**Two-wheel line follower robot kit**

**Who needs it, and why**
- A state technical education board equips polytechnic laboratories through a yearly tender.
- Students build the robot, program it and run it on taped tracks. Later classes strip it and build it again.

**Targets**
- Volume: 5,000 kits a year.
- Track: follows black tape 20 to 30 mm wide on white board, at 0.3 m/s on the level. Climbs ramps of 1 in 10.
- Payload: 100 g of plug-in modules.
- Supply: 9 V, from batteries sold in any shop; 3.7 W with both drives at rated load; 45 minutes of line following per set.
- Size: the built robot goes into a tray pocket of 220 x 160 x 125 mm.
- Mass: at most 450 g with batteries, without modules.
- Build: two students, two hours, hand tools, no soldering. Batteries change without tools.

**Must work with**
- The syllabus processor, an ATmega16 in its 40-pin package, which students must be able to replace by hand.
- College computers, for loading programs over USB.
- Course exercises in showing text and in decoding telephone key tones.

**Environment**
- Dry, lit classrooms, 10 to 40 °C.

**Cost**
- Works cost of 28 euros per kit, without batteries. The tender goes to the lowest compliant price.

**Our shop and suppliers**
- We assemble and test electronics, and have milling, turning, laser cutting, bending and 3D printing in house.
- Regular suppliers do circuit boards, stamping, die casting, plastic and rubber moulding, extrusions, springs, wire parts, plating and painting. Catalogue motors, fasteners and connectors come from stock.

# The design

## What the track and the tray ask for

I size the drive at the brief's limits: 450 g plus 100 g of modules, or 5.4 N.

- **Ramp:** with 3 % rolling loss, 5.4 × (0.10 + 0.03) = 0.70 N. On a 40 mm wheel radius, shared by two wheels, that is 0.014 N m each.
- **Speed:** 0.3 m/s is 72 rpm on an 80 mm wheel.
- **Wheel load:** if the caster lifts, each wheel carries 2.7 N.
- **Supply:** 3.7 W at 9 V is 0.41 A.

## Choices that settle the layout

| Question | Chosen | Alternative | Why it loses |
|---|---|---|---|
| Where the electronics go | a second deck above the motors | one deck, controller behind the motors | 100 mm of nose and sensors + 55 mm of motors + a 91 mm board = 246 mm; the tray takes 220 |
| Battery | one 9 V block, 45 g | six AA cells, about 138 g | 365 − 45 + 138 = 458 g before a holder; the limit is 450 |
| Drive | stock plastic gearmotors | metal-geared motors with encoders | at about 8 euros each they take 16 of the 28 euros |
| Third support | ball caster under the tail | caster under the nose | motors and battery lie behind the axle, so the robot would sit back on its tail |
| Motor mount | separate steel clamp | uprights moulded on the chassis | their sideways bolt holes need side cores in the mould |

The block battery costs running time, but by estimate 45 minutes is within its reach. The centre of mass falls about 23 mm behind the axle. The caster stands 68 mm behind it and carries a third of the weight.

## Drive: torque from floor to clamp

The gearmotor is a stock 48:1 unit: 200 rpm free at 6 V, 0.018 N m rated and 0.06 N m at stall. The ramp's 0.014 N m fits within the rating. Free speed on the 80 mm tyre is 0.84 m/s, so the program throttles the motors on a line.

The wheel's middle plane is 65 mm from the robot's centre, and the gearcase's bearing boss ends at 52.8 mm. The acetal shaft is weakest where its flats begin, 11 mm from the wheel plane: 2.7 N × 11 mm over about 10 mm³ is 3 MPa, and acetal stands about 20 in fatigue. The shaft runs in both halves of the gearcase.

The clamp holds the gearcase's inner face, 34 mm inboard of the wheel plane. Its feet are screwed down another 10 mm inboard. Across the screw holes, 2.7 × 44 = 119 N mm on 6 mm³ gives 20 MPa; mild steel yields at 140 or more. Strength therefore leaves 1.5 mm sheet ample, and thread depth matters more. Drawn collars give 2.8 mm of M3 thread, so students handle no loose nuts here.

## Wheels that come off for the next class

The hub takes the shaft's 3.7 mm flats over 8 mm. At stall, the peak pressure on them is about 3 MPa, which ABS, yielding at about 40, carries easily. A small tapping screw only keeps the wheel on. The rubber tyre is stretched over the rim and needs no glue.

## Seeing the tape

Each sensor is a narrow board on one M3 screw at the nose, aimed by hand. Pointing straight ahead, the two pairs of optics are 38 mm apart and straddle a 30 mm tape with 4 mm to spare on each side. They hang 23 mm above the floor. As the wheels reach a 1 in 10 ramp, it has risen about 10 mm under the optics, which leaves 13 mm.

## One moulding for the lower deck

A cut sheet would need separate brackets for battery and caster. At 5,000 a year, a 5,000 euro mould adds about one euro to each of the first year's kits, and the features come with it: clamp pegs, spacer rings, battery guides and the caster's pedestal. The plate is 99 x 134 x 3 mm.

The battery stands on edge across the tail. A spring clip presses on its top, and a 2 mm rib stops its foot from sliding back. To change it, lift it over the rib and pull it out.

That lift sets the deck height. With 35 mm spacers, nearly 6 mm stays between the lifted clip and the controller's pins. The next shorter stock length, 30 mm, would leave less than 1 mm.

## Pieces and how they are made

| Piece | Material | Process | What it asks of the shape |
|---|---|---|---|
| Chassis | ABS | injection moulding | flat parting face, draft, all holes vertical |
| Wheel, 2 | ABS | injection moulding | drafted rim and bore, open windows |
| Tyre, 2 | natural rubber | compression moulding | solid section without thin lips |
| Motor clamp, 2 | DC01 steel, blackened | stamping, tapping | relief slots beside the bends |
| Battery clip | 301 spring steel | stamping from hard strip | generous bend radii |
| Controller, tone decoder, 2 sensor strips | FR4 | etched, drilled, assembled | flat outlines |
| Lead loop, 2 | tinned copper | wire bending | one plane |

Motors, caster, spacers, display, connectors and screws are bought.

## Electronics, leads and plugs

The ATmega16 sits in a socket. The two-line display and the tone decoder plug in, so a class can leave either out. The battery feeds a 0.75 A resettable fuse and then the power switch. Each motor has its own 0.2 A resettable fuse against a lasting stall. USB powers only the logic.

Each sensor lead passes over its strip's pivot screw, so aiming mostly twists it. It then runs round the controller's front edge and under the display. Motor leads rise behind the controller. No lead crosses a wheel. Sensor plugs are polarised; two-way plugs are not, and a reversed motor plug reverses its wheel.

## Order of building

Boards, motor leads and sensor leads arrive soldered. Students then:

1. Bolt the gearmotors to their clamps, and screw the clamps to the chassis from below.
2. Fit the caster, battery clip, spacers and sensor strips.
3. Screw down the controller, then plug in leads, display and decoder.
4. Stretch on the tyres, push on the wheels and fit their screws.
5. Slide in the battery, plug in its lead, load a program and trim the sensors.

There are 24 screws and 2 nuts. The controller comes off with four screws and its plugs.

## Check against the brief

| Target | Verdict |
|---|---|
| 5,000 a year | met: moulded and stamped pieces, stock drives |
| Tape 20 to 30 mm | spacing met, 38 mm; sensing to be tested, also at the foot and crest of ramps |
| 0.3 m/s on the level | drive has 0.84 m/s free at 6 V; tracking to be tested |
| Ramp 1 in 10 | torque met, 0.014 of 0.018 N m; to be tested on a nearly flat battery |
| 100 g of modules | torque met, included in the ramp load; how firmly they sit is to be tested, as there is no platform and they only plug on the controller |
| 9 V from shop batteries | met: one alkaline block |
| 3.7 W | missed if the logic draws its full 0.2 A: (0.35 + 0.2) × 9 = 5.0 W; 3.7 W leaves it 0.06 A, so its lamps and emitters must be cut to that, then tested |
| 45 minutes | to be tested; estimated 0.27 Ah / 0.32 A = 0.84 h |
| 220 x 160 x 125 mm | met: about 193 over the battery lead, 144 over the hubs, 112 high |
| 450 g | met by estimate: 365 g |
| Two-hour build, no soldering | no soldering: met; hand tools: met, screwdrivers and a 5.5 mm spanner; time to be tested, and how many rebuilds the tapping screws' plastic holes stand |
| Battery change without tools | met |
| ATmega16, USB, text, key tones | provided; functions to be tested; a new ATmega16 comes blank, without a USB loader, so spares must be supplied with one already loaded |
| 10 to 40 °C, lit rooms | to be tested; the motor fuses must be sized anew first, as a 0.2 A type holds about 0.17 A at 40 °C and a motor at rated torque draws 0.175 A |
| 28 euros | not costed, which takes suppliers' quotes before the tender; served by stock gearmotors and the one-piece chassis |

Two more weak spots remain. Nothing supports the nose: 0.365 × 9.81 × 23 = 82 N mm holds it up, or 0.041 N m per wheel, and a motor can give 0.06 in a sudden reversal. Programs must ramp the motors, but students write them, so the chassis also needs a skid under the nose, which isn't in the model yet. The sensors' light is not modulated either, so they need trimming again when the room's light changes; if they fail in lit rooms, the strips need hoods or pulsed emitters.

design.py (build123d, millimetres) builds the pieces and their assembly, and ends with product, the parts list, where each made piece names the folder of its shop programs. Its other words: bodies: what moves as one, the first standing still; joins: how the copies of a body hold; joints: a tree, each at 0 in the pose drawn; holds_by: the pair that keeps a setting, or hand, or load; rolls: how it runs on the floor; cables: drawn only; order: each copy with the way it comes from, and how far; show: about six seconds of the product at work; along: threaded on before the wire is fixed; yearly: how many are made in a year; spec: the ratings, loads, sizes and flows of such a product; drives: what moves each axis; tools: tool points with their payload. Part 1 of 2:

FILE: design.py
"""Two-wheel line follower robot kit: ATmega16 controller, display, tone decoder and two infrared sensor strips. The nose points to -y."""

import math

from build123d import *


ON = (Align.CENTER, Align.CENTER, Align.MIN)
UNDER = (Align.CENTER, Align.CENTER, Align.MAX)
SIDES = (1, -1)  # the robot's left, then its right
DRAFT, LEAD_IN, ROOT_R = 0.6, 0.3, 0.5
M3, M3_CLEAR, M3_CLOSE = 3, 3.4, 3.2
SCREW_L, STRIP_SCREW_L, BOLT_L, TAPPING_L = 10, 12, 25, 9.5
SMALL_SCREW, SMALL_PILOT, SMALL_CLEAR, SMALL_SINK = 2.2, 1.7, 2.4, 4.6
LARGE_SCREW, LARGE_PILOT = 2.9, 2.15

# Wheel and tyre; z runs outward from the tyre's middle plane
TYRE_D, TYRE_W, TYRE_EDGE, TYRE_STRETCH, TYRE_DISH = 80, 8, 1.2, 1.6, 0.3
TRACK, AXLE_Z = 130, TYRE_D / 2
RIM_D, RIM_WALL, FLANGE_D, FLANGE_W = 68, 2, 72, 1.5
WEB_T, SPOKES, WINDOW_CORNER = 2.5, 5, 1.5
WINDOW_FRONT = ((9, -77), (19, -90), (31.5, -112))  # radius and angle along the edges of a window
WINDOW_BACK = ((9, -106), (20, -124), (31.5, -149))
HUB_D, HUB_NOSE_D, HUB_NOSE_L, HUB_IN, CAP_D, CAP_OUT = 10, 8.5, 3, 10.5, 12, 7
HUB_FLOOR = 3  # between the shaft's end and the screw's head

# Chassis
CHASSIS_W, CHASSIS_T, NOSE_Y, TAIL_Y, NOSE_R, TAIL_R, EDGE_R = 99, 3, -52, 82, 27, 4, 1.5
CHASSIS_TOP = AXLE_Z - 12
CHASSIS_Z = CHASSIS_TOP - CHASSIS_T
POSTS = [(x, y) for y in (-19, 60) for x in (43, -43)]
POST_RING_D, POST_RING_BORE, POST_RING_H, POST_PAD_H = 11, 8.6, 1.6, 1
SPACER_AF, SPACER_L, SPACER_THREAD = 7, 35, 11
STRIP_X, STRIP_Y, STRIP_BOSS_D, STRIP_BOSS_H = 19.2, -45.5, 7, 1.4
SPARE_HOLES, SPARE_D = [(0, STRIP_Y), (30, -11), (-30, -11)], 2.8
PEG_D, PEG_H, PEG_HOLE = 2.8, 2.5, 3  # two pegs locate each motor clamp, and two the battery clip
RIB_T, BOSS_D, BOSS_H, PILOT_L = 1.8, 6.2, 8, 9.7  # ribs, and the bosses for tapping screws under the tail

# Gearmotor, type BO, bought complete; x runs from the output shaft to the motor, z along the shaft from the case's joint
CASE_X, CASE_HALF_W, CASE_HALF_H, CASE_NOSE, CASE_BACK, CASE_CORNER = 40.5, 9.5, 11.4, 11, 27, 7.5
SLEEVE_END, SLEEVE_WALL, MOTOR_PLAY = 38, 0.9, 0.1
LUG_X, LUG_L, LUG_W, LUG_H = 32, 3, 3, 0.85
TAB_L, TAB_W, TAB_T, TAB_HOLE = 4, 5, 1.2, 2
MOUNT_X, MOUNT_PITCH, MOUNT_D = 20.5, 17.5, 3.2  # the BO gearmotor's standard holes
MOUNTS = [(MOUNT_X, s * MOUNT_PITCH / 2) for s in SIDES]
CASE_SCREWS, CASE_SCREW_SEAT = [(23.7, s * 5.2) for s in SIDES], 4
SHAFT_D, SHAFT_FLATS, SHAFT_SHOULDER, SHAFT_END, SHAFT_PLAY = 5.4, 3.7, 13.5, 22, 0.1  # the BO gearmotor's standard shaft
BEARING_D, BEARING_TOP, BEARING_PLAY, NUB_X, NUB_D, NUB_TOP = 8, 12.3, 0.06, 12, 4.4, 11.3

# The gearmotor's size 130 motor and its strap; z runs along its shaft from the front face
MOTOR_D, MOTOR_FLATS, CAN_L, BRUSH_CAP_L = 20, 15, 20, 5
MOTOR_SHAFT_D, MOTOR_SHAFT_OUT, REAR_BOSS_D, REAR_BOSS_L = 2, 0.8, 10, 2
MOTOR_L, MOTOR_X = CAN_L + BRUSH_CAP_L, CASE_BACK
TAG_PITCH, TAG_Z, TAG_L, TAG_W, TAG_T = 10.8, -22, 3.5, 2, 0.3
STRAP_T, STRAP_W, STRAP_END_W, STRAP_TIP, STRAP_GAP = 0.8, 7.4, 14, 29.5, 16.8

# Motor clamp, a plate on the gearcase's inner face; z runs up from the chassis, y inward from the gearcase
CLAMP_T, CLAMP_R, CLAMP_W, CLAMP_H, CLAMP_TONGUE_W, CLAMP_CORNER = 1.5, 1.5, 34, 26, 9, 1
CLAMP_FOOT_W, CLAMP_FOOT_L, CLAMP_HOLE_Y, CLAMP_PEG_Y, CLAMP_RELIEF_H = 11, 20.5, 10, 16.8, 3.5
CLAMP_DIP, CLAMP_DIP_PLAY = 2, 0.5  # the tongue under the lower bolt dips into a slot of the chassis
COLLAR_D, COLLAR_H = M3 + CLAMP_T, 1.3  # drawn collars, tapped M3
CLAMP_X = CASE_X - CASE_HALF_W
CLAMP_FEET = [s * (CLAMP_W - CLAMP_FOOT_W) / 2 for s in SIDES]
CLAMP_HOLES = [AXLE_Z - CHASSIS_TOP + y for _, y in MOUNTS]
CLAMP_SCREWS = [(s * (CLAMP_X - CLAMP_HOLE_Y), MOUNT_X + y) for s in SIDES for y in CLAMP_FEET]
CLAMP_PEGS = [(s * (CLAMP_X - CLAMP_PEG_Y), MOUNT_X + y) for s in SIDES for y in CLAMP_FEET]

# Ball caster, bought complete, under the battery; z runs up from the floor
BALL_D, BALL_PLAY, CASTER_Y, CASTER_H = 12, 0.03, 68, CHASSIS_Z - BOSS_H
CUP_D, CUP_MOUTH_Z, CUP_EDGE, CUP_SEAM_Z, CUP_SEAM = 18, 3.5, 3, 9, 0.4
CASTER_SCREW_X, CASTER_FLANGE_R, CASTER_EAR_R, CASTER_FLANGE_T = 15, 11, 5.5, 0.8
PEDESTAL_LEDGE, PEDESTAL_LIP, PEDESTAL_LIP_H, PEDESTAL_PLAY = 0.75, 1.5, 1.5, 0.15  # the wall under the chassis whose rebate takes the flange
CASTER_SCREWS = [(s * CASTER_SCREW_X, CASTER_Y) for s in SIDES]

# 9 V battery, IEC 6LR61, on its edge across the tail
BATTERY_L, BATTERY_H, BATTERY_T, BATTERY_EDGE, BATTERY_Y = 45.5, 26.5, 17.5, 2, 66
STUD_PITCH, STUD_D, STUD_L, SNAP_T, SNAP_W = 12.7, 5.8, 3, 5, 13
GUIDE_H, GUIDE_PLAY, GUIDE_FLARE, GUIDE_FLARE_L, GUIDE_R = 8, 0.7, 3, 5.5, 1.6  # a wall round each end, flared at the rear to lead it in
HEEL_W, HEEL_H, HEEL_RAMP, HEEL_PLAY = 32, 2, 3, 0.2  # the ramped rib that its foot drops in front of
CLIP_T, CLIP_R, CLIP_W, CLIP_FOOT_L, CLIP_JAW_L, CLIP_CORNER = 0.4, 1.6, 24, 10.5, 16.3, 2
CLIP_HOOK_L, CLIP_HOOK_ANGLE, CLIP_LIP_L, CLIP_LIP_ANGLE = 2.8, -35, 8, 45  # the hooks drop behind the battery, and the lips lead it in
CLIP_SLOT_W, CLIP_SLOT_Y = 10, 4  # parts the jaw into two fingers
CLIP_Y, CLIP_JAW_Z = BATTERY_Y - BATTERY_T / 2 - 0.1, BATTERY_H
CLIP_SCREW_X, CLIP_PEG_X, CLIP_HOLE_Y = 8, 2.8, 51
CLIP_SCREWS, CLIP_PEGS = [[(s * x, CLIP_HOLE_Y) for s in SIDES] for x in (CLIP_SCREW_X, CLIP_PEG_X)]

# Boards and 2.54 headers
BOARD_T, PITCH, POST_W, POST_GRIP, POST_L, TAIL_L, HEADER_HOLE = 1.6, 2.54, 0.64, 0.02, 6, 2.8, 1
HEADER_H, SOCKET_H, PLUG_H, WIRE_D = 2.5, 8.5, 14, 1.2
KEY_T, KEY_W, KEY_H, KEY_PLAY = 0.7, 1.2, 7, 0.1  # a sensor plug that is turned round lands with its rib on the header's wall
CONTROLLER_W, CONTROLLER_FRONT, CONTROLLER_BACK = 100, -25, 66
CONTROLLER_Z = CHASSIS_TOP + POST_PAD_H + SPACER_L
DECK_Z = CONTROLLER_Z + BOARD_T
CHIP_PINS, CHIP_ROWS, CHIP_L, CHIP_W, CHIP_T, CHIP_SOCKET_W, CHIP_SOCKET_H, CHIP_HOLE = 20, 15.24, 52, 13.7, 3.8, 17.7, 4.2, 0.8  # DIP-40
LEG_W, LEG_TIP_W, LEG_T, LEG_TIP_L, CHIP_LIFT = 1.4, 0.5, 0.25, 2.5, 0.4
JACK_W, JACK_L, JACK_H, JACK_AXIS, JACK_BORE, JACK_HOLE = 9, 14.4, 11, 6.5, 6.3, 1.6
JACK_PINS = [(0, 6.5), (0, 0.5), (4.7, 3.5)]
REGULATOR_TAB, REGULATOR_HOLE = (0, 6.96), 3.5  # TO-220
BARREL_D, BARREL_BORE, BARREL_L, GRIP_D, GRIP_L, RELIEF_D, RELIEF_L = 5.5, 2.1, 9.5, 9, 10, 5, 5  # 5.5 x 2.1 barrel plug
TRIMMER_W, TRIMMER_H, TRIMMER_FOOT, ROTOR_D, ROTOR_H = 6.5, 3.6, 0.8, 5.6, 1.6
SWITCH_L, SWITCH_W, SWITCH_H, SWITCH_THROW, KNOB_W, KNOB_H = 11.6, 5.4, 6, 3, 3, 5
SWITCH_PINS = [(k * SWITCH_THROW, 0) for k in (-1, 0, 1)]
LENS_D, LENS_FLANGE_D, LENS_H, LENS_LIFT, LENS_HOLE = 3, 3.8, 5.2, 0.8, 0.9
TRIMMER_PINS = [(-2.5, 2.2), (0, -2.8), (2.5, 2.2)]

# Display, 1602 module
DISPLAY_W, DISPLAY_D, DISPLAY_Y, DISPLAY_HOLES, DISPLAY_HOLE_D, DISPLAY_PINS = 80, 36, -25, (75, 31), 2.8, 16
DISPLAY_ROW = (-12.95, 15.5)
DISPLAY_Z = DECK_Z + SOCKET_H + HEADER_H
BEZEL_W, BEZEL_D, BEZEL_H, BEZEL_T, VIEW_W, VIEW_D, BACKLIGHT_H, GLASS_T = 71, 25, 7, 0.5, 65, 16, 3.5, 2.8
BEZEL_SPUR_X, BEZEL_SPUR_W = -15, 1.2
BEZEL_TAB_W, BEZEL_TABS = 2.5, [(x, s * (BEZEL_D - BEZEL_T) / 2) for x in (-28, 0, 28) for s in SIDES]

# Sensor strip; the origin is its screw
STRIP_W, STRIP_ROOT, STRIP_TIP = 16.5, 5, -54.3
STRIP_Z = CHASSIS_TOP + STRIP_BOSS_H
STRIP_SPLAY = {1: 18, -1: -24.5}
LOOP_D, LOOP_SPAN, LOOP_H, LOOP_R, LOOP_HOLE, WIRE_PAD_PITCH = 0.6, 8.6, 1.4, 0.9, 0.8, 3.6  # the loop sinks 0.1 into the lead's insulation

# Tone decoder; the origin is the middle of its lower edge
DECODER_W, DECODER_H, DECODER_PINS, DECODER_REACH = 31, 36, 6, 4.04

# Where the parts stand on the boards: x, y and turn of each one's middle
LAMP_X, LAMP_Y, LAMP_PITCH, LAMPS = 40, 4.7, 4.5, 8
USB_ROW_Y = 55.3
ISP_X, ISP_Y, ISP_PADS = 7.9, 36.5, 6  # a row of pads under the controller for the programming jig
CONTROLLER_PARTS = {
    "U1": (2.3, 20.2, -90), "U2": (-38, 11, 0), "U3": (-43, 44.7, 0), "U4": (42.3, 44.5, 0),
    "J2": (11.7, 58.8, 90), "J3": (DISPLAY_ROW[0], DISPLAY_Y + DISPLAY_ROW[1], 90),
    "J4": (-46.5, 4.5, 90), "J5": (-28.7, 17, 90), "J6": (19.5, 7.5, 90), "J7": (25.8, 6.5, 0),
    "J8": (-21, 36.8, 90), "J11": (-10.9, 8, 90), "J12": (10.9, 3.8, 90),
    "J13": (47.5, 15.5, 0), "J14": (19.3, 32.2, -90), "J15": (8.4, 45.5, 0), "J16": (-45.5, -8, 0),
    "SW1": (-37, 27.3, 0), "SW2": (26, 44.3, 0), "SW3": (-5, 41.5, 0), "RV1": (-25.5, 2, 0), "Y1": (-3, 33.2, 0), "RN1": (34, 14.5, 90),
    "R1": (21.2, USB_ROW_Y, 90), "R2": (23.4, USB_ROW_Y, 90), "D1": (25.8, USB_ROW_Y, 90), "D2": (28.4, USB_ROW_Y, 90),
    "D3": (31.3, USB_ROW_Y, 90), "R3": (34.1, USB_ROW_Y, 90), "R4": (36.3, USB_ROW_Y, 90), "R5": (38.5, USB_ROW_Y, 90),
    "R6": (2, 43, 90), "R7": (29.6, 8, 90), "D4": (-34, 44, 90), "D5": (43.1, 51.8, 0),
    "J1": (-24, 59.8, 180), "J9": (-14.5, 46, 90), "J10": (-5, 58.5, -90), "C1": (-14.5, 60.5, 90), "C2": (-14.5, 53, 90), "C13": (-23.5, 46, 90),  # behind the decoder
    "C3": (-11, 32.2, 90), "C4": (5, 33.2, 90), "C5": (2.8, 7.7, 0), "C6": (-29.7, 10.2, 90),
    **{f"D{11 + k}": (LAMP_X, LAMP_Y + k * LAMP_PITCH, 0) for k in range(LAMPS)},
}
CONTROLLER_UNDERSIDE = {
    "C7": (2.3, 25.3, 180), "C8": (0, 15.1, 0), "C9": (-37, 19, -90), "C10": (-39, 3, 90), "C11": (-44.6, 31.2, 0), "C12": (-41, 31.2, 180),
    "R8": (-38, 14.5, 0), "R9": (-38, 7.5, 0), "R10": (42.3, 40, 0), "R11": (22, 39, 0), "D6": (-37.8, 43, 90),
    "F1": (-29, 44.5, 90), "F2": (18, 48.5, 0), "F3": (-46, 11, 90), "F4": (-29.5, 14.2, 0),
    **{f"TP{k + 1}": (ISP_X + k * PITCH, ISP_Y, 0) for k in range(ISP_PADS)},
}
STRIP_PARTS = {
    "W1": (0, -9.6, 0), "J1": (0, -15, 0), "R2": (-0.5, -19, 0), "RV1": (2.2, -24.8, 0), "D1": (-4.6, -26, 90), "R3": (1.6, -30.6, 0),
    "U1": (1, -37.3, -90), "R1": (-6.1, -37.5, 90),
}
STRIP_UNDERSIDE = {"D2": (0, -45.7, 90), "D3": (0, -50.9, 90), "C1": (3.9, -37.3, 0)}
DECODER_PARTS = {
    "J1": (-6.8, 2.5, 90), "J2": (13, 9, 0), "U1": (-0.7, 17, -90), "Y1": (-8, 24.9, 0),
    "C1": (9, 32.8, 0), "C2": (9.6, 8.5, 90), "C3": (-12.5, 8.3, 90), "C4": (-11.3, 31, 90), "C5": (-7.8, 31, 90),
    "R1": (6, 29, 0), "R2": (6, 26.3, 0), "R3": (6, 23.6, 0), "R4": (2.3, 9.3, 90), "R5": (5.7, 9.3, 90),
    "D1": (-2.3, 30.3, 0), "D2": (-2.3, 8.5, 0), "D3": (4, 3.2, 0), "D4": (9, 3.2, 0),
}
MOTOR_HEADERS, SENSOR_HEADERS = {1: "J5", -1: "J4"}, {1: "J7", -1: "J6"}


def polar(radius, angle):
    return radius * math.cos(math.radians(angle)), radius * math.sin(math.radians(angle))


def lean(height):
    """How far a drafted wall leans over that height."""
    return height * math.tan(math.radians(DRAFT))


def core_pin(diameter, depth, way=1):
    """A drafted hole of that size at its far end, with its mouth on z = 0; it runs up, or down if way is -1."""
    return Solid.make_cone(diameter / 2 + lean(depth), diameter / 2, depth, Plane((0, 0, 0), z_dir=(0, 0, way)))


def flatted(diameter, flats):
    """A round section with two flats across y."""
    with BuildSketch() as section:
        Circle(diameter / 2)
        Rectangle(diameter + 1, flats, mode=Mode.INTERSECT)
    return section.sketch


def row(count):
    """The pins of a header, pin 1 first."""
    return [(0, ((count - 1) / 2 - k) * PITCH) for k in range(count)]


def seat(place, z=BOARD_T):
    """A part's place on its board."""
    return Pos(place[0], place[1], z) * Rot(0, 0, place[2])


def holes_of(place, pins):
    return [(seat(place, 0) * Pos(*pin)).position for pin in pins]


LENS_LEADS = [(s * PITCH / 2, 0) for s in SIDES]
CHIP_LEGS = [(s * CHIP_ROWS / 2, y) for s in SIDES for _, y in row(CHIP_PINS)]


def caster_outline(grow=0):
    """The caster's flange: a round middle, and an ear for each screw."""
    middle, ear = CASTER_FLANGE_R + grow, CASTER_EAR_R + grow
    angle = math.degrees(math.acos((middle - ear) / CASTER_SCREW_X))
    (x0, y0), (x1, y1) = polar(middle, angle), polar(ear, angle)
    with BuildSketch() as outline:
        with BuildLine():
            for s in SIDES:
                ThreePointArc((-x0, s * y0), (0, s * middle), (x0, s * y0))
                ThreePointArc((s * (CASTER_SCREW_X + x1), y1), (s * (CASTER_SCREW_X + ear), 0), (s * (CASTER_SCREW_X + x1), -y1))
                for k in SIDES:
                    Line((k * x0, s * y0), (k * (CASTER_SCREW_X + x1), s * y1))
        make_face()
    return outline.sketch


def guide_outline(side):
    """The wall round one end of the battery; the snap lies at the -x end."""
    x = side * (BATTERY_L / 2 + SNAP_T * (side < 0) + GUIDE_PLAY + RIB_T / 2)
    front, back = CLIP_Y - RIB_T / 2, BATTERY_Y + BATTERY_T / 2 - BATTERY_EDGE
    with BuildSketch() as guide:
        with BuildLine():
            FilletPolyline((side * (CLIP_W / 2 + GUIDE_PLAY + RIB_T / 2), front), (x, front), (x, back), (x + side * GUIDE_FLARE, back + GUIDE_FLARE_L), radius=GUIDE_R)
            offset(amount=RIB_T / 2)
        make_face()
    return guide.sketch


def make_chassis():
    with BuildPart() as chassis:
        with BuildSketch() as plate:
            with Locations((0, (NOSE_Y + TAIL_Y) / 2)):
                Rectangle(CHASSIS_W, TAIL_Y - NOSE_Y)
            fillet(plate.vertices().group_by(Axis.Y)[0], NOSE_R)
            fillet(plate.vertices().group_by(Axis.Y)[-1], TAIL_R)
        extrude(amount=CHASSIS_T, taper=1)
        fillet(chassis.edges().group_by(Axis.Z)[-1], EDGE_R)
        top = Plane.XY.offset(CHASSIS_T)
        with BuildSketch(top.offset(-EDGE_R)), Locations(*POSTS):
            Circle(POST_RING_D / 2)
        extrude(amount=EDGE_R + POST_RING_H, taper=1)
        with BuildSketch(top.offset(POST_PAD_H)), Locations(*POSTS):
            Circle(POST_RING_BORE / 2)
        extrude(amount=POST_RING_H, mode=Mode.SUBTRACT)
        strips = [(s * STRIP_X, STRIP_Y) for s in SIDES]
        with BuildSketch(top), Locations(*strips):  # these lift the strips' lead ends clear of the nose
            Circle(STRIP_BOSS_D / 2)
        extrude(amount=STRIP_BOSS_H, taper=3)
        with BuildSketch(top):  # the battery's guides
            add([guide_outline(s) for s in SIDES])
        extrude(amount=GUIDE_H, taper=1)
        with BuildSketch(), Locations((0, CASTER_Y)):  # the caster's pedestal
            add(caster_outline(PEDESTAL_LIP))
            add(caster_outline(-PEDESTAL_LEDGE), mode=Mode.SUBTRACT)
        extrude(amount=-BOSS_H - PEDESTAL_LIP_H, taper=1)
        with BuildSketch(Plane.XY.offset(-BOSS_H)), Locations((0, CASTER_Y)):
            add(caster_outline(PEDESTAL_PLAY))
        extrude(amount=-PEDESTAL_LIP_H, taper=-3, mode=Mode.SUBTRACT)
        with BuildSketch(), Locations(*CASTER_SCREWS, *CLIP_SCREWS):
            Circle(BOSS_D / 2)
        extrude(amount=-BOSS_H, taper=1)
        decks = chassis.faces().filter_by(Plane.XY).sort_by(SortBy.AREA)[-2:]
        fillet([edge for deck in decks for root in deck.inner_wires() for edge in root.edges()], ROOT_R)
        with BuildSketch(), Locations(*[(s * (CASTER_SCREW_X + CASTER_EAR_R - RIB_T), CASTER_Y) for s in SIDES]):  # ribs tie the bosses to the pedestal
            Rectangle(2 * RIB_T, RIB_T)
        extrude(amount=PEDESTAL_LIP_H - BOSS_H, taper=1)
        with BuildSketch(Plane.YZ), Locations((BATTERY_Y + BATTERY_T / 2 + HEEL_PLAY, CHASSIS_T)):  # the heel behind the battery
            Polygon((0, 0), (HEEL_RAMP + RIB_T / 2, 0), (RIB_T / 2, HEEL_H), (lean(HEEL_H), HEEL_H), align=None)
        extrude(amount=HEEL_W / 2, both=True)
        with Locations(*[(*at, CHASSIS_T) for at in (*CLAMP_PEGS, *CLIP_PEGS)]):
            Cylinder(PEG_D / 2, PEG_H, align=ON)
        chamfer(chassis.edges().filter_by_position(Axis.Z, CHASSIS_T + PEG_H, CHASSIS_T + PEG_H).filter_by(lambda e: e.is_closed), 0.6)
        with Locations(*POSTS, *strips, *CLAMP_SCREWS):
            Hole(M3_CLEAR / 2)
        with Locations(*SPARE_HOLES):
            Hole(SPARE_D / 2)
        with BuildSketch(), Locations(*[(s * (CLAMP_X - CLAMP_T / 2), MOUNT_X) for s in SIDES]):  # slots for the clamps' tongues
            RectangleRounded(CLAMP_T + 2 * CLAMP_DIP_PLAY, CLAMP_TONGUE_W + 2 * CLAMP_DIP_PLAY, ROOT_R)
        extrude(amount=CHASSIS_T, taper=-1, mode=Mode.SUBTRACT)
        with Locations(*[Pos(*at, -BOSS_H) for at in CASTER_SCREWS], *[Pos(*at, CHASSIS_T) * Rot(180, 0, 0) for at in CLIP_SCREWS]):  # pilot holes with a lead-in
            add(core_pin(LARGE_PILOT, PILOT_L), mode=Mode.SUBTRACT)
            Cone(LARGE_SCREW / 2, LARGE_PILOT / 2, 2 * LEAD_IN, align=ON, mode=Mode.SUBTRACT)
    return chassis.part


def window_outline():
    with BuildSketch() as window:
        with BuildLine():
            front, back = [polar(*p) for p in WINDOW_FRONT], [polar(*p) for p in WINDOW_BACK]
            ThreePointArc(*front)
            RadiusArc(front[-1], back[-1], WINDOW_FRONT[-1][0])
            ThreePointArc(*back[::-1])
            Line(back[0], front[0])
        make_face()
        fillet(window.vertices(), WINDOW_CORNER)
    return window.sketch


def make_wheel():
    half, web, rim, bore = TYRE_W / 2, WEB_T / 2, RIM_D / 2, RIM_D / 2 - RIM_WALL
    shaft_end = CASE_X + SHAFT_END - TRACK / 2
    with BuildPart() as wheel:
        with BuildSketch(Plane.XZ) as section:
            Polygon((0, -HUB_IN), (HUB_NOSE_D / 2 - lean(HUB_NOSE_L), -HUB_IN), (HUB_NOSE_D / 2, HUB_NOSE_L - HUB_IN),
                    (HUB_D / 2 - lean(HUB_IN), HUB_NOSE_L - HUB_IN), (HUB_D / 2, -web), (bore, -web), (bore + lean(TYRE_W), -half),
                    (FLANGE_D / 2, -half), (FLANGE_D / 2 - lean(FLANGE_W), FLANGE_W - half), (rim, FLANGE_W - half),
                    (rim - lean(TYRE_W - FLANGE_W), half), (bore + lean(TYRE_W), half), (bore, web), (CAP_D / 2, web),
                    (CAP_D / 2 - lean(2 * CAP_OUT), CAP_OUT), (0, CAP_OUT), align=None)
            fillet([v for v in section.vertices() if v.X > 1 and (abs(v.Y - CAP_OUT) < 0.01 or abs(abs(v.Y) - web) < 0.01 and v.X < CAP_D)], 0.8)
            fillet([v for v in section.vertices() if abs(v.Y - half) < 0.01 and v.X > CAP_D], 0.4)
        revolve(axis=Axis.Z)
        with BuildSketch(Plane.XY.offset(-web)), PolarLocations(0, SPOKES):
            add(window_outline())
        extrude(amount=WEB_T, mode=Mode.SUBTRACT)
        with BuildSketch(Plane.XY.offset(-HUB_IN)):  # fits the BO gearmotor's flatted shaft
            add(flatted(SHAFT_D + SHAFT_PLAY, SHAFT_FLATS + SHAFT_PLAY))
        extrude(amount=shaft_end + HUB_IN, taper=DRAFT, mode=Mode.SUBTRACT)
        chamfer(wheel.faces().sort_by(Axis.Z)[0].inner_wires()[0].edges(), 0.4)
        with Locations((0, 0, CAP_OUT)):
            add(core_pin(SMALL_SINK, CAP_OUT - shaft_end - HUB_FLOOR, -1), mode=Mode.SUBTRACT)
        Hole(SMALL_CLEAR / 2)
    return wheel.part


def make_tyre():
    half, bed, step = TYRE_W / 2, (RIM_D - TYRE_STRETCH) / 2, (FLANGE_D - TYRE_STRETCH) / 2
    with BuildPart() as tyre:
        with BuildSketch(Plane.XZ) as section:
            Polygon((step, TYRE_DISH - half), (TYRE_D / 2, -half), (TYRE_D / 2, half), (bed - lean(TYRE_W - FLANGE_W), half - TYRE_DISH),
                    (bed, FLANGE_W - half), (step, FLANGE_W - half), align=None)
            fillet(section.vertices().group_by(Axis.X)[-1], TYRE_EDGE)
        revolve(axis=Axis.Z)
    return tyre.part


def clamp_upright():
    """The clamp's upright, seen along y, down to where the feet bend away."""
    tongue = CLAMP_TONGUE_W / 2
    relief = CLAMP_W / 2 - CLAMP_FOOT_W - tongue
    with BuildSketch() as upright:
        with Locations((0, CLAMP_T + CLAMP_R)):
            Rectangle(CLAMP_W, CLAMP_H - CLAMP_T - CLAMP_R, align=(Align.CENTER, Align.MIN))
        with Locations((0, -CLAMP_DIP)):
            Rectangle(CLAMP_TONGUE_W, CLAMP_DIP + CLAMP_RELIEF_H, align=(Align.CENTER, Align.MIN))
        fillet(upright.vertices().group_by(Axis.Y)[-1], 4 * CLAMP_CORNER)
        fillet(upright.vertices().group_by(Axis.Y)[0], CLAMP_CORNER)
        with Locations(*[(s * (tongue + relief / 2), CLAMP_RELIEF_H) for s in SIDES]):
            Circle(relief / 2, mode=Mode.SUBTRACT)
            Rectangle(relief, CLAMP_RELIEF_H, align=(Align.CENTER, Align.MAX), mode=Mode.SUBTRACT)
    return upright.sketch


def make_motor_clamp():
    outer = CLAMP_T + CLAMP_R
    with BuildPart() as clamp:
        with BuildSketch(Plane.XZ):
            add(clamp_upright())
        extrude(amount=-CLAMP_T)
        with BuildSketch(*[Plane.YZ.offset(x) for x in CLAMP_FEET]):
            with Locations((outer, outer)):
                Circle(outer)
                Circle(CLAMP_R, mode=Mode.SUBTRACT)
            Rectangle(outer, outer, align=Align.MIN, mode=Mode.INTERSECT)
            with Locations((outer, 0)):
                Rectangle(CLAMP_FOOT_L - outer, CLAMP_T, align=Align.MIN)
        extrude(amount=CLAMP_FOOT_W / 2, both=True)
        fillet(clamp.edges().filter_by(Axis.Z).group_by(Axis.Y)[-1], 2 * CLAMP_CORNER)
        with Locations(*[(x, CLAMP_PEG_Y) for x in CLAMP_FEET]):
            Hole(PEG_HOLE / 2)
        with Locations(*[(x, CLAMP_HOLE_Y) for x in CLAMP_FEET], *[Pos(0, 0, z) * Rot(-90, 0, 0) for z in CLAMP_HOLES]):
            Cylinder(COLLAR_D / 2, CLAMP_T + COLLAR_H, align=ON)
            Cylinder(M3 / 2, CLAMP_T + COLLAR_H, align=ON, mode=Mode.SUBTRACT)
    return clamp.part


def make_battery_clip():
    """The upright's rear face is y = 0, and the foot lies on z = 0."""
    mid = CLIP_T / 2
    jaw_end = Vector(CLIP_JAW_L, CLIP_JAW_Z + mid)
    hook = jaw_end + polar(CLIP_HOOK_L, CLIP_HOOK_ANGLE)
    with BuildPart() as clip:
        with BuildSketch(Plane.YZ):
            with BuildLine():
                FilletPolyline((-CLIP_FOOT_L, mid), (-mid, mid), (-mid, jaw_end.Y), jaw_end, hook, hook + polar(CLIP_LIP_L, CLIP_LIP_ANGLE), radius=CLIP_R + mid)
            trace(line_width=CLIP_T)
        extrude(amount=CLIP_W / 2, both=True)
        with BuildSketch(), Locations((0, CLIP_SLOT_Y)):
            RectangleRounded(CLIP_SLOT_W, 2 * CLIP_JAW_L, CLIP_CORNER, align=(Align.CENTER, Align.MIN))
        extrude(amount=2 * CLIP_JAW_Z, mode=Mode.SUBTRACT)
        ends = clip.edges().filter_by(lambda e: abs(e.length - CLIP_T) < 0.01).group_by(Axis.Y)
        fillet(ends[0] + ends[-1], CLIP_CORNER)
        for places, diameter in ((CLIP_SCREWS, M3_CLEAR), (CLIP_PEGS, PEG_HOLE)):
            with Locations(*[(x, y - CLIP_Y) for x, y in places]):
                Hole(diameter / 2, CLIP_R)
    return clip.part


def make_controller():
    parts = CONTROLLER_PARTS
    headers = {"J3": DISPLAY_PINS, "J4": 2, "J5": 2, "J6": 3, "J7": 3, "J8": DECODER_PINS, "J9": 2}
    with BuildPart() as board:
        with BuildSketch():
            with Locations((0, (CONTROLLER_FRONT + CONTROLLER_BACK) / 2)):
                Rectangle(CONTROLLER_W, CONTROLLER_BACK - CONTROLLER_FRONT)
            with Locations(*POSTS):
                Circle(M3_CLOSE / 2, mode=Mode.SUBTRACT)
            with Locations(*[at for name, count in headers.items() for at in holes_of(parts[name], row(count))], *holes_of(parts["RV1"], TRIMMER_PINS)):
                Circle(HEADER_HOLE / 2, mode=Mode.SUBTRACT)
            with Locations(*holes_of(parts["SW1"], SWITCH_PINS), *holes_of(parts["SW2"], SWITCH_PINS)):
                Circle(HEADER_HOLE / 2, mode=Mode.SUBTRACT)
            with Locations(*holes_of(parts["U1"], CHIP_LEGS)):
                Circle(CHIP_HOLE / 2, mode=Mode.SUBTRACT)
            with Locations(*holes_of(parts["J1"], JACK_PINS)):
                Circle(JACK_HOLE / 2, mode=Mode.SUBTRACT)
            with Locations(*holes_of(parts["U3"], [REGULATOR_TAB])):
                Circle(REGULATOR_HOLE / 2, mode=Mode.SUBTRACT)
        extrude(amount=BOARD_T)
    return board.part


def make_sensor_strip():
    with BuildPart() as board:
        with BuildSketch():
            with Locations((0, (STRIP_ROOT + STRIP_TIP) / 2)):
                Rectangle(STRIP_W, STRIP_ROOT - STRIP_TIP)
            Circle(M3_CLOSE / 2, mode=Mode.SUBTRACT)
            with Locations(*holes_of(STRIP_PARTS["RV1"], TRIMMER_PINS)):
                Circle(HEADER_HOLE / 2, mode=Mode.SUBTRACT)
            with Locations(*holes_of(STRIP_PARTS["W1"], [(s * LOOP_SPAN / 2, 0) for s in SIDES])):
                Circle(LOOP_HOLE / 2, mode=Mode.SUBTRACT)
            with Locations(*[at for name in ("D2", "D3") for at in holes_of(STRIP_UNDERSIDE[name], LENS_LEADS)]):
                Circle(LENS_HOLE / 2, mode=Mode.SUBTRACT)
        extrude(amount=BOARD_T)
    return board.part


def make_tone_decoder():
    with BuildPart() as board:
        with BuildSketch():
            Rectangle(DECODER_W, DECODER_H, align=(Align.CENTER, Align.MIN))
            with Locations(*holes_of(DECODER_PARTS["J1"], row(DECODER_PINS)), *holes_of(DECODER_PARTS["J2"], row(2))):
                Circle(HEADER_HOLE / 2, mode=Mode.SUBTRACT)
        extrude(amount=BOARD_T)
    return board.part


def make_lead_loop():
    """The wire that holds a sensor's lead down; z = 0 is the strip's top."""
    half = LOOP_SPAN / 2
    with BuildPart() as loop:
        with BuildLine(Plane.XZ) as path:
            FilletPolyline((-half, -TAIL_L), (-half, LOOP_H), (half, LOOP_H), (half, -TAIL_L), radius=LOOP_R)
        with BuildSketch(Plane.XY.offset(-TAIL_L)), Locations((-half, 0)):
            Circle(LOOP_D / 2)
        sweep(path=path.line)
    return loop.part


# Bought parts


def make_pan_screw(diameter, length, head_d, head_h, point):
    with BuildPart() as screw:
        Cylinder(head_d / 2, head_h, align=ON)
        fillet(screw.edges().sort_by(Axis.Z)[-1], 0.5 * head_h)
        Cylinder(diameter / 2, length - point[0], align=UNDER)
        with Locations((0, 0, -length)):
            Cone(point[1] / 2, diameter / 2, point[0], align=ON)
        with BuildSketch(Plane.XZ, Plane.YZ):  # cross recess
            Polygon((-0.28 * head_d, head_h), (-0.08 * head_d, 0.3 * head_h), (0.08 * head_d, 0.3 * head_h), (0.28 * head_d, head_h), align=None)
        extrude(amount=0.06 * head_d, both=True, mode=Mode.SUBTRACT)
    return screw.part


def make_machine_screw(length):
    return make_pan_screw(M3, length, 5.6, 2.4, (0.36, 2.3))


def make_tapping_screw(diameter):
    return make_pan_screw(diameter, TAPPING_L, 1.9 * diameter, 0.83 * diameter, (0.8 * diameter, 0.2 * diameter))


def make_nut():
    """M3 with a nylon insert."""
    with BuildPart() as nut:
        with BuildSketch():
            RegularPolygon(5.5 / 2, 6, major_radius=False)
        extrude(amount=2.4)
        Cylinder(5.2 / 2, 4, align=ON)
        chamfer(nut.edges().sort_by(Axis.Z)[-1], 0.4)
        Hole(M3 / 2)
    return nut.part


def make_spacer():
    with BuildPart() as spacer:
        with BuildSketch():
            RegularPolygon(SPACER_AF / 2, 6, major_radius=False)
        extrude(amount=SPACER_L)
        with Locations((0, 0, 0), (0, 0, SPACER_L - SPACER_THREAD)):
            Cylinder(M3 / 2, SPACER_THREAD, align=ON, mode=Mode.SUBTRACT)
    return spacer.part


def make_caster_cup():
    """The flange, and the cup with its crimped cap."""
    with BuildPart() as cup:
        with Locations((0, 0, CUP_MOUTH_Z)):
            Cylinder(CUP_D / 2, CUP_SEAM_Z - CUP_MOUTH_Z, align=ON)
        fillet(cup.edges().group_by(Axis.Z)[0], CUP_EDGE)
        with Locations((0, 0, CUP_SEAM_Z)):
            Cylinder(CUP_D / 2 - CUP_SEAM, CASTER_H - CUP_SEAM_Z, align=ON)
        with BuildSketch(Plane.XY.offset(CASTER_H)):
            add(caster_outline())
            with GridLocations(2 * CASTER_SCREW_X, 0, 2, 1):
                Circle(M3_CLEAR / 2, mode=Mode.SUBTRACT)
        extrude(amount=-CASTER_FLANGE_T)
        with Locations((0, 0, BALL_D / 2)):
            Sphere(BALL_D / 2 + BALL_PLAY, mode=Mode.SUBTRACT)
    return cup.part


def make_ball():
    with BuildPart() as ball:
        Sphere(BALL_D / 2)
    return ball.part


def sleeve_section(grow):
    return flatted(MOTOR_D + 2 * (MOTOR_PLAY + grow), MOTOR_FLATS + 2 * (MOTOR_PLAY + grow))


def case_half():
    """What both halves of the gearcase share; the joint is z = 0 and the outside is above it."""
    sleeve_top = MOTOR_FLATS / 2 + MOTOR_PLAY + SLEEVE_WALL
    with BuildPart() as half:
        with BuildSketch() as outline:
            with Locations(((CASE_BACK - CASE_NOSE) / 2, 0)):
                Rectangle(CASE_BACK + CASE_NOSE, 2 * CASE_HALF_H)
            fillet(outline.vertices().group_by(Axis.X)[0], CASE_CORNER)
        extrude(amount=CASE_HALF_W, taper=DRAFT)
        fillet(half.edges().group_by(Axis.Z)[-1], 0.6)
        with BuildSketch(Plane.YZ.offset(CASE_BACK - 1)):
            add(sleeve_section(SLEEVE_WALL))
            split(bisect_by=Plane.XZ, keep=Keep.BOTTOM)
        extrude(amount=SLEEVE_END - CASE_BACK + 1)
        with BuildSketch(Plane.YZ.offset(CASE_BACK)):  # the motor's pocket
            add(sleeve_section(0))
        extrude(amount=MOTOR_L, mode=Mode.SUBTRACT)
        with BuildSketch(Plane.XZ):  # the lug that the strap hooks on, ramped toward the motor
            Polygon((LUG_X, sleeve_top), (LUG_X + LUG_L, sleeve_top), (LUG_X + 1, sleeve_top + LUG_H), (LUG_X, sleeve_top + LUG_H), align=None)
        extrude(amount=LUG_W / 2, both=True)
        with BuildSketch():
            with Locations((-CASE_NOSE - TAB_L / 2 + 0.5, 0)):
                RectangleRounded(TAB_L + 1, TAB_W, 0.8)
            with Locations((-CASE_NOSE - TAB_HOLE / 2 - 0.9, 0)):
                Circle(TAB_HOLE / 2, mode=Mode.SUBTRACT)
        extrude(amount=TAB_T)
        with Locations(*MOUNTS):
            Hole(MOUNT_D / 2)
    return half.part


def make_gearcase():
    shell = case_half()
    with BuildPart() as case:
        add(shell)
        Hole((SHAFT_D + BEARING_PLAY) / 2)
        with Locations(*CASE_SCREWS):
            Hole(SMALL_SCREW / 2, TAPPING_L - CASE_SCREW_SEAT + 1)
    return case.part


def make_gearcase_cover():
    shell = case_half()
    with BuildPart() as cover:
        add(shell)
        for x, diameter, top in ((0, BEARING_D, BEARING_TOP), (NUB_X, NUB_D, NUB_TOP)):
            with BuildSketch(Plane.XY.offset(CASE_HALF_W)), Locations((x, 0)):
                Circle(diameter / 2)
            extrude(amount=top - CASE_HALF_W, taper=3)
        Hole((SHAFT_D + BEARING_PLAY) / 2)
        with Locations(*[(*at, CASE_HALF_W) for at in CASE_SCREWS]):
            CounterBoreHole(SMALL_CLEAR / 2, SMALL_SINK / 2, CASE_HALF_W - CASE_SCREW_SEAT)
    return cover.part


def make_output_shaft():
    """It crosses the gearcase and runs in both halves."""
    flat, taper = SHAFT_FLATS / 2, lean(SHAFT_END - SHAFT_SHOULDER)
    with BuildPart() as shaft:
        with BuildSketch(Plane.XZ):
            Polygon((0, -CASE_HALF_W), (SHAFT_D / 2, -CASE_HALF_W), (SHAFT_D / 2, SHAFT_SHOULDER), (SHAFT_D / 2 - taper, SHAFT_END - LEAD_IN),
                    (SHAFT_D / 2 - taper - LEAD_IN, SHAFT_END), (0, SHAFT_END), align=None)
        revolve(axis=Axis.Z)
        with BuildSketch(Plane.YZ):  # the flats
            Polygon((flat, SHAFT_SHOULDER), (SHAFT_D, SHAFT_SHOULDER), (SHAFT_D, SHAFT_END), (flat - taper - LEAD_IN, SHAFT_END), (flat - taper, SHAFT_END - LEAD_IN), align=None)
            mirror(about=Plane.YZ)
        extrude(amount=SHAFT_D, both=True, mode=Mode.SUBTRACT)
        with Locations((0, 0, SHAFT_END)):
            add(core_pin(SMALL_PILOT, TAPPING_L - HUB_FLOOR + 1, -1), mode=Mode.SUBTRACT)
    return shaft.part


def make_motor_strap():
    """z = 0 bears on the motor's back; the legs run up along its flats."""
    length, hook = MOTOR_X + MOTOR_L - STRAP_TIP, MOTOR_X + MOTOR_L - LUG_X
    inner, splay = STRAP_GAP / 2, lean(length)
    with BuildPart() as strap:
        with BuildSketch(Plane.YZ):
            Polygon((inner, 0), (inner + STRAP_T, 0), (inner + STRAP_T + splay, length), (inner + splay, length), align=None)
            mirror(about=Plane.YZ)
        extrude(amount=STRAP_W / 2, both=True)
        with BuildSketch():
            Rectangle(STRAP_W, STRAP_GAP + 2 * STRAP_T)
            Circle(STRAP_END_W / 2)
            Circle(REAR_BOSS_D / 2 + MOTOR_PLAY, mode=Mode.SUBTRACT)
        extrude(amount=-STRAP_T * 1.5)
        with Locations((0, 0, hook)):
            Box(LUG_W + 0.4, 2 * STRAP_GAP, LUG_L + 0.5, align=UNDER, mode=Mode.SUBTRACT)
    return strap.part


def make_motor_can():
    with BuildPart() as can:
        extrude(flatted(MOTOR_D, MOTOR_FLATS), -CAN_L)
        fillet(can.edges().group_by(Axis.Z)[-1], 0.8)
    return can.part


def make_motor_brush_cap():
    with BuildPart() as cap:
        with BuildSketch(Plane.XY.offset(-CAN_L)):
            add(flatted(MOTOR_D, MOTOR_FLATS))
        extrude(amount=-BRUSH_CAP_L)
        fillet(cap.edges().group_by(Axis.Z)[0], 1)
        with Locations((0, 0, -MOTOR_L)):
            Cylinder(REAR_BOSS_D / 2, REAR_BOSS_L, align=UNDER)
            Cylinder(MOTOR_SHAFT_D / 2, REAR_BOSS_L + MOTOR_SHAFT_OUT, align=UNDER)
    return cap.part


def make_motor_tag():
    with BuildPart() as tag:
        with BuildSketch():
            Rectangle(TAG_W, TAG_L - TAG_W / 2, align=(Align.CENTER, Align.MIN))
            with Locations((0, TAG_L - TAG_W / 2)):
                Circle(TAG_W / 2)
                Circle(TAG_W / 4, mode=Mode.SUBTRACT)
        extrude(amount=TAG_T / 2, both=True)
    return tag.part


def make_battery():
    """Its length runs along x, with the studs at -x."""
    with BuildPart() as battery:
        Box(BATTERY_L, BATTERY_T, BATTERY_H)
        fillet(battery.edges().filter_by(Axis.X), BATTERY_EDGE)
        with BuildSketch(Plane.YZ.offset(-BATTERY_L / 2)), GridLocations(0, STUD_PITCH, 1, 2):
            Circle(STUD_D / 2)
        extrude(amount=-STUD_L)
    return battery.part


def make_battery_snap():
    with BuildPart() as snap:
        with BuildSketch(Plane.YZ):
            SlotCenterToCenter(STUD_PITCH - 2, SNAP_W, rotation=90)
        extrude(amount=-SNAP_T)
        with BuildSketch(Plane.YZ), GridLocations(0, STUD_PITCH, 1, 2):
            Circle(STUD_D / 2 - POST_GRIP)
        extrude(amount=-STUD_L, mode=Mode.SUBTRACT)
    return snap.part


def make_power_jack():
    """Its mouth faces -y."""
    mouth = Plane.XZ.offset(JACK_L / 2)
    with BuildPart() as jack:
        with BuildSketch(mouth):
            Rectangle(JACK_W, JACK_AXIS, align=(Align.CENTER, Align.MIN))
            with Locations((0, JACK_AXIS)):
                Circle(JACK_W / 2 - 0.3)
        extrude(amount=-JACK_L)
        with BuildSketch(mouth):
            Rectangle(JACK_W, JACK_H, align=(Align.CENTER, Align.MIN))
        extrude(amount=-3.5)
        with BuildSketch(mouth), Locations((0, JACK_AXIS)):
            Circle(JACK_BORE / 2)
            Circle((BARREL_BORE + POST_GRIP) / 2, mode=Mode.SUBTRACT)
        extrude(amount=-BARREL_L, mode=Mode.SUBTRACT)
        with Locations(*JACK_PINS):
            Box(1, 1, TAIL_L, align=UNDER)
    return jack.part


def make_power_plug():
    """The barrel points to -z."""
    with BuildPart() as plug:
        Cylinder(GRIP_D / 2, GRIP_L, align=ON)
        fillet(plug.edges().filter_by(GeomType.CIRCLE), 1)
        with Locations((0, 0, GRIP_L)):
            Cone(GRIP_D / 2 - 1.2, RELIEF_D / 2, RELIEF_L, align=ON)
        Cylinder(BARREL_D / 2, BARREL_L, align=UNDER)
        Cylinder(BARREL_BORE / 2, BARREL_L, align=UNDER, mode=Mode.SUBTRACT)
    return plug.part


def make_pin_header(count, keyed=False):
    with BuildPart() as header:
        Box(PITCH, count * PITCH, HEADER_H, align=ON)
        if keyed:
            with Locations((PITCH / 2, 0)):
                Box(KEY_PLAY, count * PITCH, HEADER_H, align=(Align.MIN, Align.CENTER, Align.MIN))
            with Locations((PITCH / 2 + KEY_PLAY, 0)):
                Box(KEY_T, count * PITCH, HEADER_H + KEY_H, align=(Align.MIN, Align.CENTER, Align.MIN))
        with Locations(*[(x, y, -TAIL_L) for x, y in row(count)]):
            Box(POST_W, POST_W, TAIL_L + HEADER_H + POST_L, align=ON)
    return header.part


def make_angled_header():
    """Its posts point to -x."""
    with BuildPart() as header:
        with Locations((HEADER_H / 2 - DECODER_REACH, 0)):
            Box(HEADER_H, DECODER_PINS * PITCH, PITCH, align=ON)
        with Locations(*[(x, y, -TAIL_L) for x, y in row(DECODER_PINS)]):
            Box(POST_W, POST_W, TAIL_L + (PITCH + POST_W) / 2, align=ON)
        with Locations(*[(x, y, PITCH / 2) for x, y in row(DECODER_PINS)]):
            Box(DECODER_REACH + POST_L, POST_W, POST_W, align=(Align.MAX, Align.CENTER, Align.CENTER))
    return header.part


def make_socket_strip(count):
    with BuildPart() as strip:
        Box(PITCH, count * PITCH, SOCKET_H, align=ON)
        with Locations(*row(count)):
            Box(POST_W, POST_W / 2, TAIL_L, align=UNDER)
        with Locations(*[(x, y, SOCKET_H) for x, y in row(count)]):
            Box(POST_W - POST_GRIP, POST_W - POST_GRIP, POST_L + 0.5, align=UNDER, mode=Mode.SUBTRACT)
    return strip.part


def make_lead_plug(count, keyed=False):
    with BuildPart() as plug:
        Box(PITCH, count * PITCH, PLUG_H, align=ON)
        if keyed:
            with Locations((-PITCH / 2, 0)):
                Box(KEY_T, KEY_W, KEY_H, align=(Align.MAX, Align.CENTER, Align.MIN))
        with Locations(*row(count)):
            Box(POST_W - POST_GRIP, POST_W - POST_GRIP, POST_L + 0.5, align=ON, mode=Mode.SUBTRACT)
        with Locations(*[(x, y, PLUG_H) for x, y in row(count)]):
            Box(1.7, 1.7, 1, align=UNDER, mode=Mode.SUBTRACT)
        with Locations(*[(PITCH / 2, y, PLUG_H / 2) for _, y in row(count)]):  # the contacts' latch windows
            Box(0.6, 1.4, 2.5, mode=Mode.SUBTRACT)
    return plug.part


def make_chip_socket():
    with BuildPart() as socket:
        Box(CHIP_SOCKET_W, CHIP_PINS * PITCH, CHIP_SOCKET_H, align=ON)
        with GridLocations(0, CHIP_PINS * PITCH / 2 - 1, 1, 2):
            Box(CHIP_ROWS - 4, CHIP_PINS * PITCH / 2 - 4, CHIP_SOCKET_H, align=ON, mode=Mode.SUBTRACT)
        with Locations(*CHIP_LEGS):
            Box(LEG_T, LEG_TIP_W, TAIL_L, align=UNDER)
        with Locations(*[(x, y, CHIP_SOCKET_H) for x, y in CHIP_LEGS]):
            Box(LEG_T - POST_GRIP, LEG_TIP_W - POST_GRIP, LEG_TIP_L + 0.3, align=UNDER, mode=Mode.SUBTRACT)
    return socket.part


def make_processor_lead_frame():
    """z = 0 is the top of the socket."""
    shoulder = CHIP_LIFT + CHIP_T / 2
    with BuildPart() as frame:
        with Locations((0, 0, shoulder)):
            Box(CHIP_W / 2, (CHIP_PINS - 1) * PITCH + LEG_W, LEG_T)
        with Locations(*[(0, y, shoulder) for _, y in row(CHIP_PINS)]):
            Box(CHIP_ROWS + LEG_T, LEG_W, LEG_T)
        with Locations(*CHIP_LEGS):
            Box(LEG_T, LEG_W, shoulder, align=ON)
            Box(LEG_T, LEG_TIP_W, LEG_TIP_L, align=UNDER)
    return frame.part


def make_processor():
    frame = make_processor_lead_frame()
    with BuildPart() as chip:
        with BuildSketch(Plane.XY.offset(CHIP_LIFT + CHIP_T / 2)):
            Rectangle(CHIP_W, CHIP_L)
        extrude(amount=CHIP_T / 2, both=True, taper=6)
        with Locations((0, CHIP_L / 2, CHIP_LIFT + CHIP_T)):  # the notch at pin 1
            Cylinder(1.5, 0.8, align=UNDER, mode=Mode.SUBTRACT)
        with Locations((0, 0, CHIP_LIFT + CHIP_T)), GridLocations(0, CHIP_L - 12, 1, 2):
            Cylinder(1.5, 0.15, align=UNDER, mode=Mode.SUBTRACT)
        add(frame, mode=Mode.SUBTRACT)
    return chip.part


def make_trimmer_base():
    with BuildPart() as base:
        with BuildSketch(Plane.XY.offset(TRIMMER_FOOT)):
            RectangleRounded(TRIMMER_W, TRIMMER_W, 0.5)
        extrude(amount=TRIMMER_H - TRIMMER_FOOT)
        with Locations(*TRIMMER_PINS):
            Box(1.4, 0.5, TRIMMER_FOOT, align=ON)
            Box(0.7, 0.4, TAIL_L, align=UNDER)
        with Locations((0, 0, TRIMMER_H)):
            Hole(1, 2)
    return base.part


def make_trimmer_rotor():
    with BuildPart() as rotor:
        with BuildSketch(Plane.XY.offset(TRIMMER_H)):
            Circle(ROTOR_D / 2)
            with PolarLocations(ROTOR_D / 2, 8):
                Circle(0.35, mode=Mode.SUBTRACT)
        extrude(amount=ROTOR_H)
        with Locations((0, 0, TRIMMER_H)):
            Cylinder(1, 2, align=UNDER)
        with Locations((0, 0, TRIMMER_H + ROTOR_H)), PolarLocations(0, 2, angular_range=180):
            Box(3.6, 0.8, 1, align=UNDER, mode=Mode.SUBTRACT)
    return rotor.part


def make_switch_case():
    with BuildPart() as case:
        Box(SWITCH_L, SWITCH_W, SWITCH_H, align=ON)
        fillet(case.edges().group_by(Axis.Z)[-1].filter_by(Axis.X), 0.4)
        with Locations((0, 0, SWITCH_H)):
            Box(KNOB_W + SWITCH_THROW, KNOB_W, 1.5, align=UNDER, mode=Mode.SUBTRACT)
        with Locations(*SWITCH_PINS):
            Box(0.4, 0.8, TAIL_L, align=UNDER)
    return case.part


def make_switch_slider():
    with BuildPart() as slider:
        with Locations((0, 0, SWITCH_H - 1.5)):
            Box(KNOB_W + SWITCH_THROW, KNOB_W, 1, align=ON)
        with Locations((SWITCH_THROW / 2, 0, SWITCH_H - 0.5)):
            Box(KNOB_W, KNOB_W, KNOB_H + 0.5, align=ON)
        fillet(slider.edges().group_by(Axis.Z)[-1], 0.3)
    return slider.part


def make_lensed_diode():
    """A 3 mm emitter or photodiode; z = 0 is the board that it stands on."""
    with BuildPart() as diode:
        with Locations((0, 0, LENS_LIFT)):
            Cylinder(LENS_D / 2, LENS_H, align=ON)
            fillet(diode.edges().sort_by(Axis.Z)[-1], LENS_D / 2 - 0.05)
            Cylinder(LENS_FLANGE_D / 2, 1, align=ON)
        with Locations(*[(x, y, LENS_LIFT) for x, y in LENS_LEADS]):
            Box(0.5, 0.5, LENS_LIFT + BOARD_T + 0.5, align=UNDER)
            Box(0.5, 1.2, LENS_LIFT, align=UNDER)
    return diode.part


DISPLAY_POSTS = holes_of((*DISPLAY_ROW, 90), row(DISPLAY_PINS))


def make_display_board():
    with BuildPart() as board:
        with BuildSketch():
            Rectangle(DISPLAY_W, DISPLAY_D)
            with GridLocations(*DISPLAY_HOLES, 2, 2):
                Circle(DISPLAY_HOLE_D / 2, mode=Mode.SUBTRACT)
            with Locations(*DISPLAY_POSTS):
                Circle(HEADER_HOLE / 2, mode=Mode.SUBTRACT)
            with Locations(*BEZEL_TABS):
                Rectangle(BEZEL_TAB_W, BEZEL_T, mode=Mode.SUBTRACT)
        extrude(amount=BOARD_T)
    return board.part

def make_display_bezel():
    with BuildPart() as bezel:
        Box(BEZEL_W, BEZEL_D, BEZEL_H, align=ON)
        fillet(bezel.edges().group_by(Axis.Z)[-1] + bezel.edges().filter_by(Axis.Z), 0.6)
        Box(BEZEL_W - 2 * BEZEL_T, BEZEL_D - 2 * BEZEL_T, BEZEL_H - BEZEL_T, align=ON, mode=Mode.SUBTRACT)
        with BuildSketch(Plane.XY.offset(BEZEL_H)):
            RectangleRounded(VIEW_W, VIEW_D, 0.8)
        extrude(amount=-BEZEL_T, mode=Mode.SUBTRACT)
        with BuildSketch(Plane.XY.offset(BEZEL_H)), GridLocations(0, (BEZEL_D + VIEW_D) / 2, 1, 2):  # stiffening beads
            SlotOverall(VIEW_W + 2, 1.2)
        extrude(amount=-BEZEL_T / 2, mode=Mode.SUBTRACT)
        with GridLocations(28, 0, 2, 1):  # the gaps between its feet
            Box(19, BEZEL_D, 1, align=ON, mode=Mode.SUBTRACT)
        with Locations(*[(BEZEL_SPUR_X, s * (BEZEL_D - BEZEL_T) / 2) for s in SIDES]):  # a narrow foot in the left gap
            Box(BEZEL_SPUR_W, BEZEL_T, 1, align=ON)
        with Locations((BEZEL_W / 2, 0)):
            Box(2, VIEW_D + 1, BACKLIGHT_H + BEZEL_T, align=ON, mode=Mode.SUBTRACT)
        with Locations(*BEZEL_TABS):  # tabs through the board, turned over under it
            Box(BEZEL_TAB_W, BEZEL_T, BOARD_T, align=UNDER)
            with Locations((0, 0, -BOARD_T)):
                Box(BEZEL_TAB_W, 3 * BEZEL_T, BEZEL_T, align=UNDER)
    return bezel.part


def make_display_glass():
    with BuildPart() as glass:
        with Locations((0, 0, BACKLIGHT_H)):
            Box(BEZEL_W - 2 * BEZEL_T, BEZEL_D - 2 * BEZEL_T, GLASS_T, align=ON)
    return glass.part


def make_display_backlight():
    with BuildPart() as light:
        with BuildSketch():
            Rectangle(BEZEL_W - 2 * BEZEL_T, BEZEL_D - 2 * BEZEL_T)
            Polygon((0, -VIEW_D / 2), (BEZEL_W / 2 + 0.5, -VIEW_D / 2), (DISPLAY_W / 2 - 0.5, 2 - VIEW_D / 2),
                    (DISPLAY_W / 2 - 0.5, VIEW_D / 2 - 2), (BEZEL_W / 2 + 0.5, VIEW_D / 2), (0, VIEW_D / 2), align=None)
        extrude(amount=BACKLIGHT_H)
    return light.part


def make_display_header():
    """The pin strip under the display, with its soldered ends on top; z = 0 is the display board's underside."""
    with BuildPart() as header:
        Box(PITCH, DISPLAY_PINS * PITCH, HEADER_H, align=UNDER)
        with Locations(*[(x, y, BOARD_T) for x, y in row(DISPLAY_PINS)]):
            Box(POST_W, POST_W, BOARD_T + HEADER_H + POST_L, align=UNDER)
            Cone(0.95, 0.35, 1.2, align=ON)
    return header.part


# Places
GEARMOTOR = {s: Plane((s * CASE_X, 0, AXLE_Z), x_dir=(0, 1, 0), z_dir=(s, 0, 0)).location for s in SIDES}
MOTOR = {s: GEARMOTOR[s] * Plane((MOTOR_X, 0, 0), x_dir=(0, 1, 0), z_dir=(-1, 0, 0)).location for s in SIDES}
WHEEL = {s: GEARMOTOR[s] * Pos(0, 0, TRACK / 2 - CASE_X) for s in SIDES}
STRIP = {s: Pos(s * STRIP_X, STRIP_Y, STRIP_Z) * Rot(0, 0, STRIP_SPLAY[s]) for s in SIDES}
DECK = {name: seat(place, DECK_Z) for name, place in CONTROLLER_PARTS.items()}
DISPLAY = Pos(0, DISPLAY_Y, DISPLAY_Z)
DECODER = Pos(CONTROLLER_PARTS["J8"][0] - DECODER_PARTS["J1"][0], CONTROLLER_PARTS["J8"][1] + PITCH / 2 + BOARD_T,
              DECK_Z + SOCKET_H + DECODER_REACH - DECODER_PARTS["J1"][1]) * Rot(90, 0, 0)
BATTERY = Pos(0, BATTERY_Y, CHASSIS_TOP + BATTERY_H / 2)
POWER_PLUG = DECK["J1"] * Pos(0, -JACK_L / 2, JACK_AXIS) * Rot(90, 0, 0)
TWO_WAY = [DECK[MOTOR_HEADERS[1]], DECK[MOTOR_HEADERS[-1]], DECK["J9"], DECODER * seat(DECODER_PARTS["J2"])]
THREE_WAY = [DECK[SENSOR_HEADERS[s]] for s in SIDES]
TRIMMERS = [*[STRIP[s] * seat(STRIP_PARTS["RV1"]) for s in SIDES], DECK["RV1"]]
FLIP = Rot(180, 0, 0)

if __name__ == "__main__":
    gearcase, cover, shaft, strap, clamp = make_gearcase(), make_gearcase_cover(), make_output_shaft(), make_motor_strap(), make_motor_clamp()
    can, brush_cap, tag = make_motor_can(), make_motor_brush_cap(), make_motor_tag()
    wheel, tyre, spacer, strip, loop = make_wheel(), make_tyre(), make_spacer(), make_sensor_strip(), make_lead_loop()
    screw, strip_screw, bolt, nut = make_machine_screw(SCREW_L), make_machine_screw(STRIP_SCREW_L), make_machine_screw(BOLT_L), make_nut()
    small_screw, large_screw = make_tapping_screw(SMALL_SCREW), make_tapping_screw(LARGE_SCREW)
    header_2, header_3, plug_2, plug_3 = make_pin_header(2), make_pin_header(3, keyed=True), make_lead_plug(2), make_lead_plug(3, keyed=True)
    trimmer_base, trimmer_rotor, diode = make_trimmer_base(), make_trimmer_rotor(), make_lensed_diode()
    switch_case, switch_slider = make_switch_case(), make_switch_slider()
    assembly = Compound(children=[
        Pos(0, 0, CHASSIS_Z) * make_chassis(),  # Chassis-1
        *[GEARMOTOR[s] * FLIP * gearcase for s in SIDES],  # Gearcase
        *[GEARMOTOR[s] * cover for s in SIDES],  # Gearcase cover
        *[GEARMOTOR[s] * shaft for s in SIDES],  # Output shaft
        *[GEARMOTOR[s] * Pos(*at, CASE_SCREW_SEAT) * small_screw for s in SIDES for at in CASE_SCREWS],  # Case screw
        *[MOTOR[s] * can for s in SIDES],  # Motor can
        *[MOTOR[s] * brush_cap for s in SIDES],  # Motor brush cap
        *[MOTOR[s] * Pos(k * TAG_PITCH / 2, MOTOR_FLATS / 2, TAG_Z) * tag for s in SIDES for k in SIDES],  # Motor tag
        *[MOTOR[s] * Pos(0, 0, -MOTOR_L) * strap for s in SIDES],  # Motor strap
        *[Pos(s * CLAMP_X, MOUNT_X, CHASSIS_TOP) * Rot(0, 0, s * 90) * clamp for s in SIDES],  # Motor clamp
        *[GEARMOTOR[s] * Pos(*at, CASE_HALF_W) * bolt for s in SIDES for at in MOUNTS],  # Motor bolt
        *[Pos(*at, CHASSIS_Z) * FLIP * screw for at in CLAMP_SCREWS],  # Clamp screw
        *[WHEEL[s] * wheel for s in SIDES],  # Wheel
        *[WHEEL[s] * tyre for s in SIDES],  # Tyre
        *[GEARMOTOR[s] * Pos(0, 0, SHAFT_END + HUB_FLOOR) * small_screw for s in SIDES],  # Wheel screw
        Pos(0, CASTER_Y, 0) * make_caster_cup(),  # Caster cup-1
        Pos(0, CASTER_Y, BALL_D / 2) * make_ball(),  # Caster ball-1
        *[Pos(*at, CASTER_H - CASTER_FLANGE_T) * FLIP * large_screw for at in CASTER_SCREWS],  # Caster screw
        Pos(0, CLIP_Y, CHASSIS_TOP) * make_battery_clip(),  # Battery clip-1
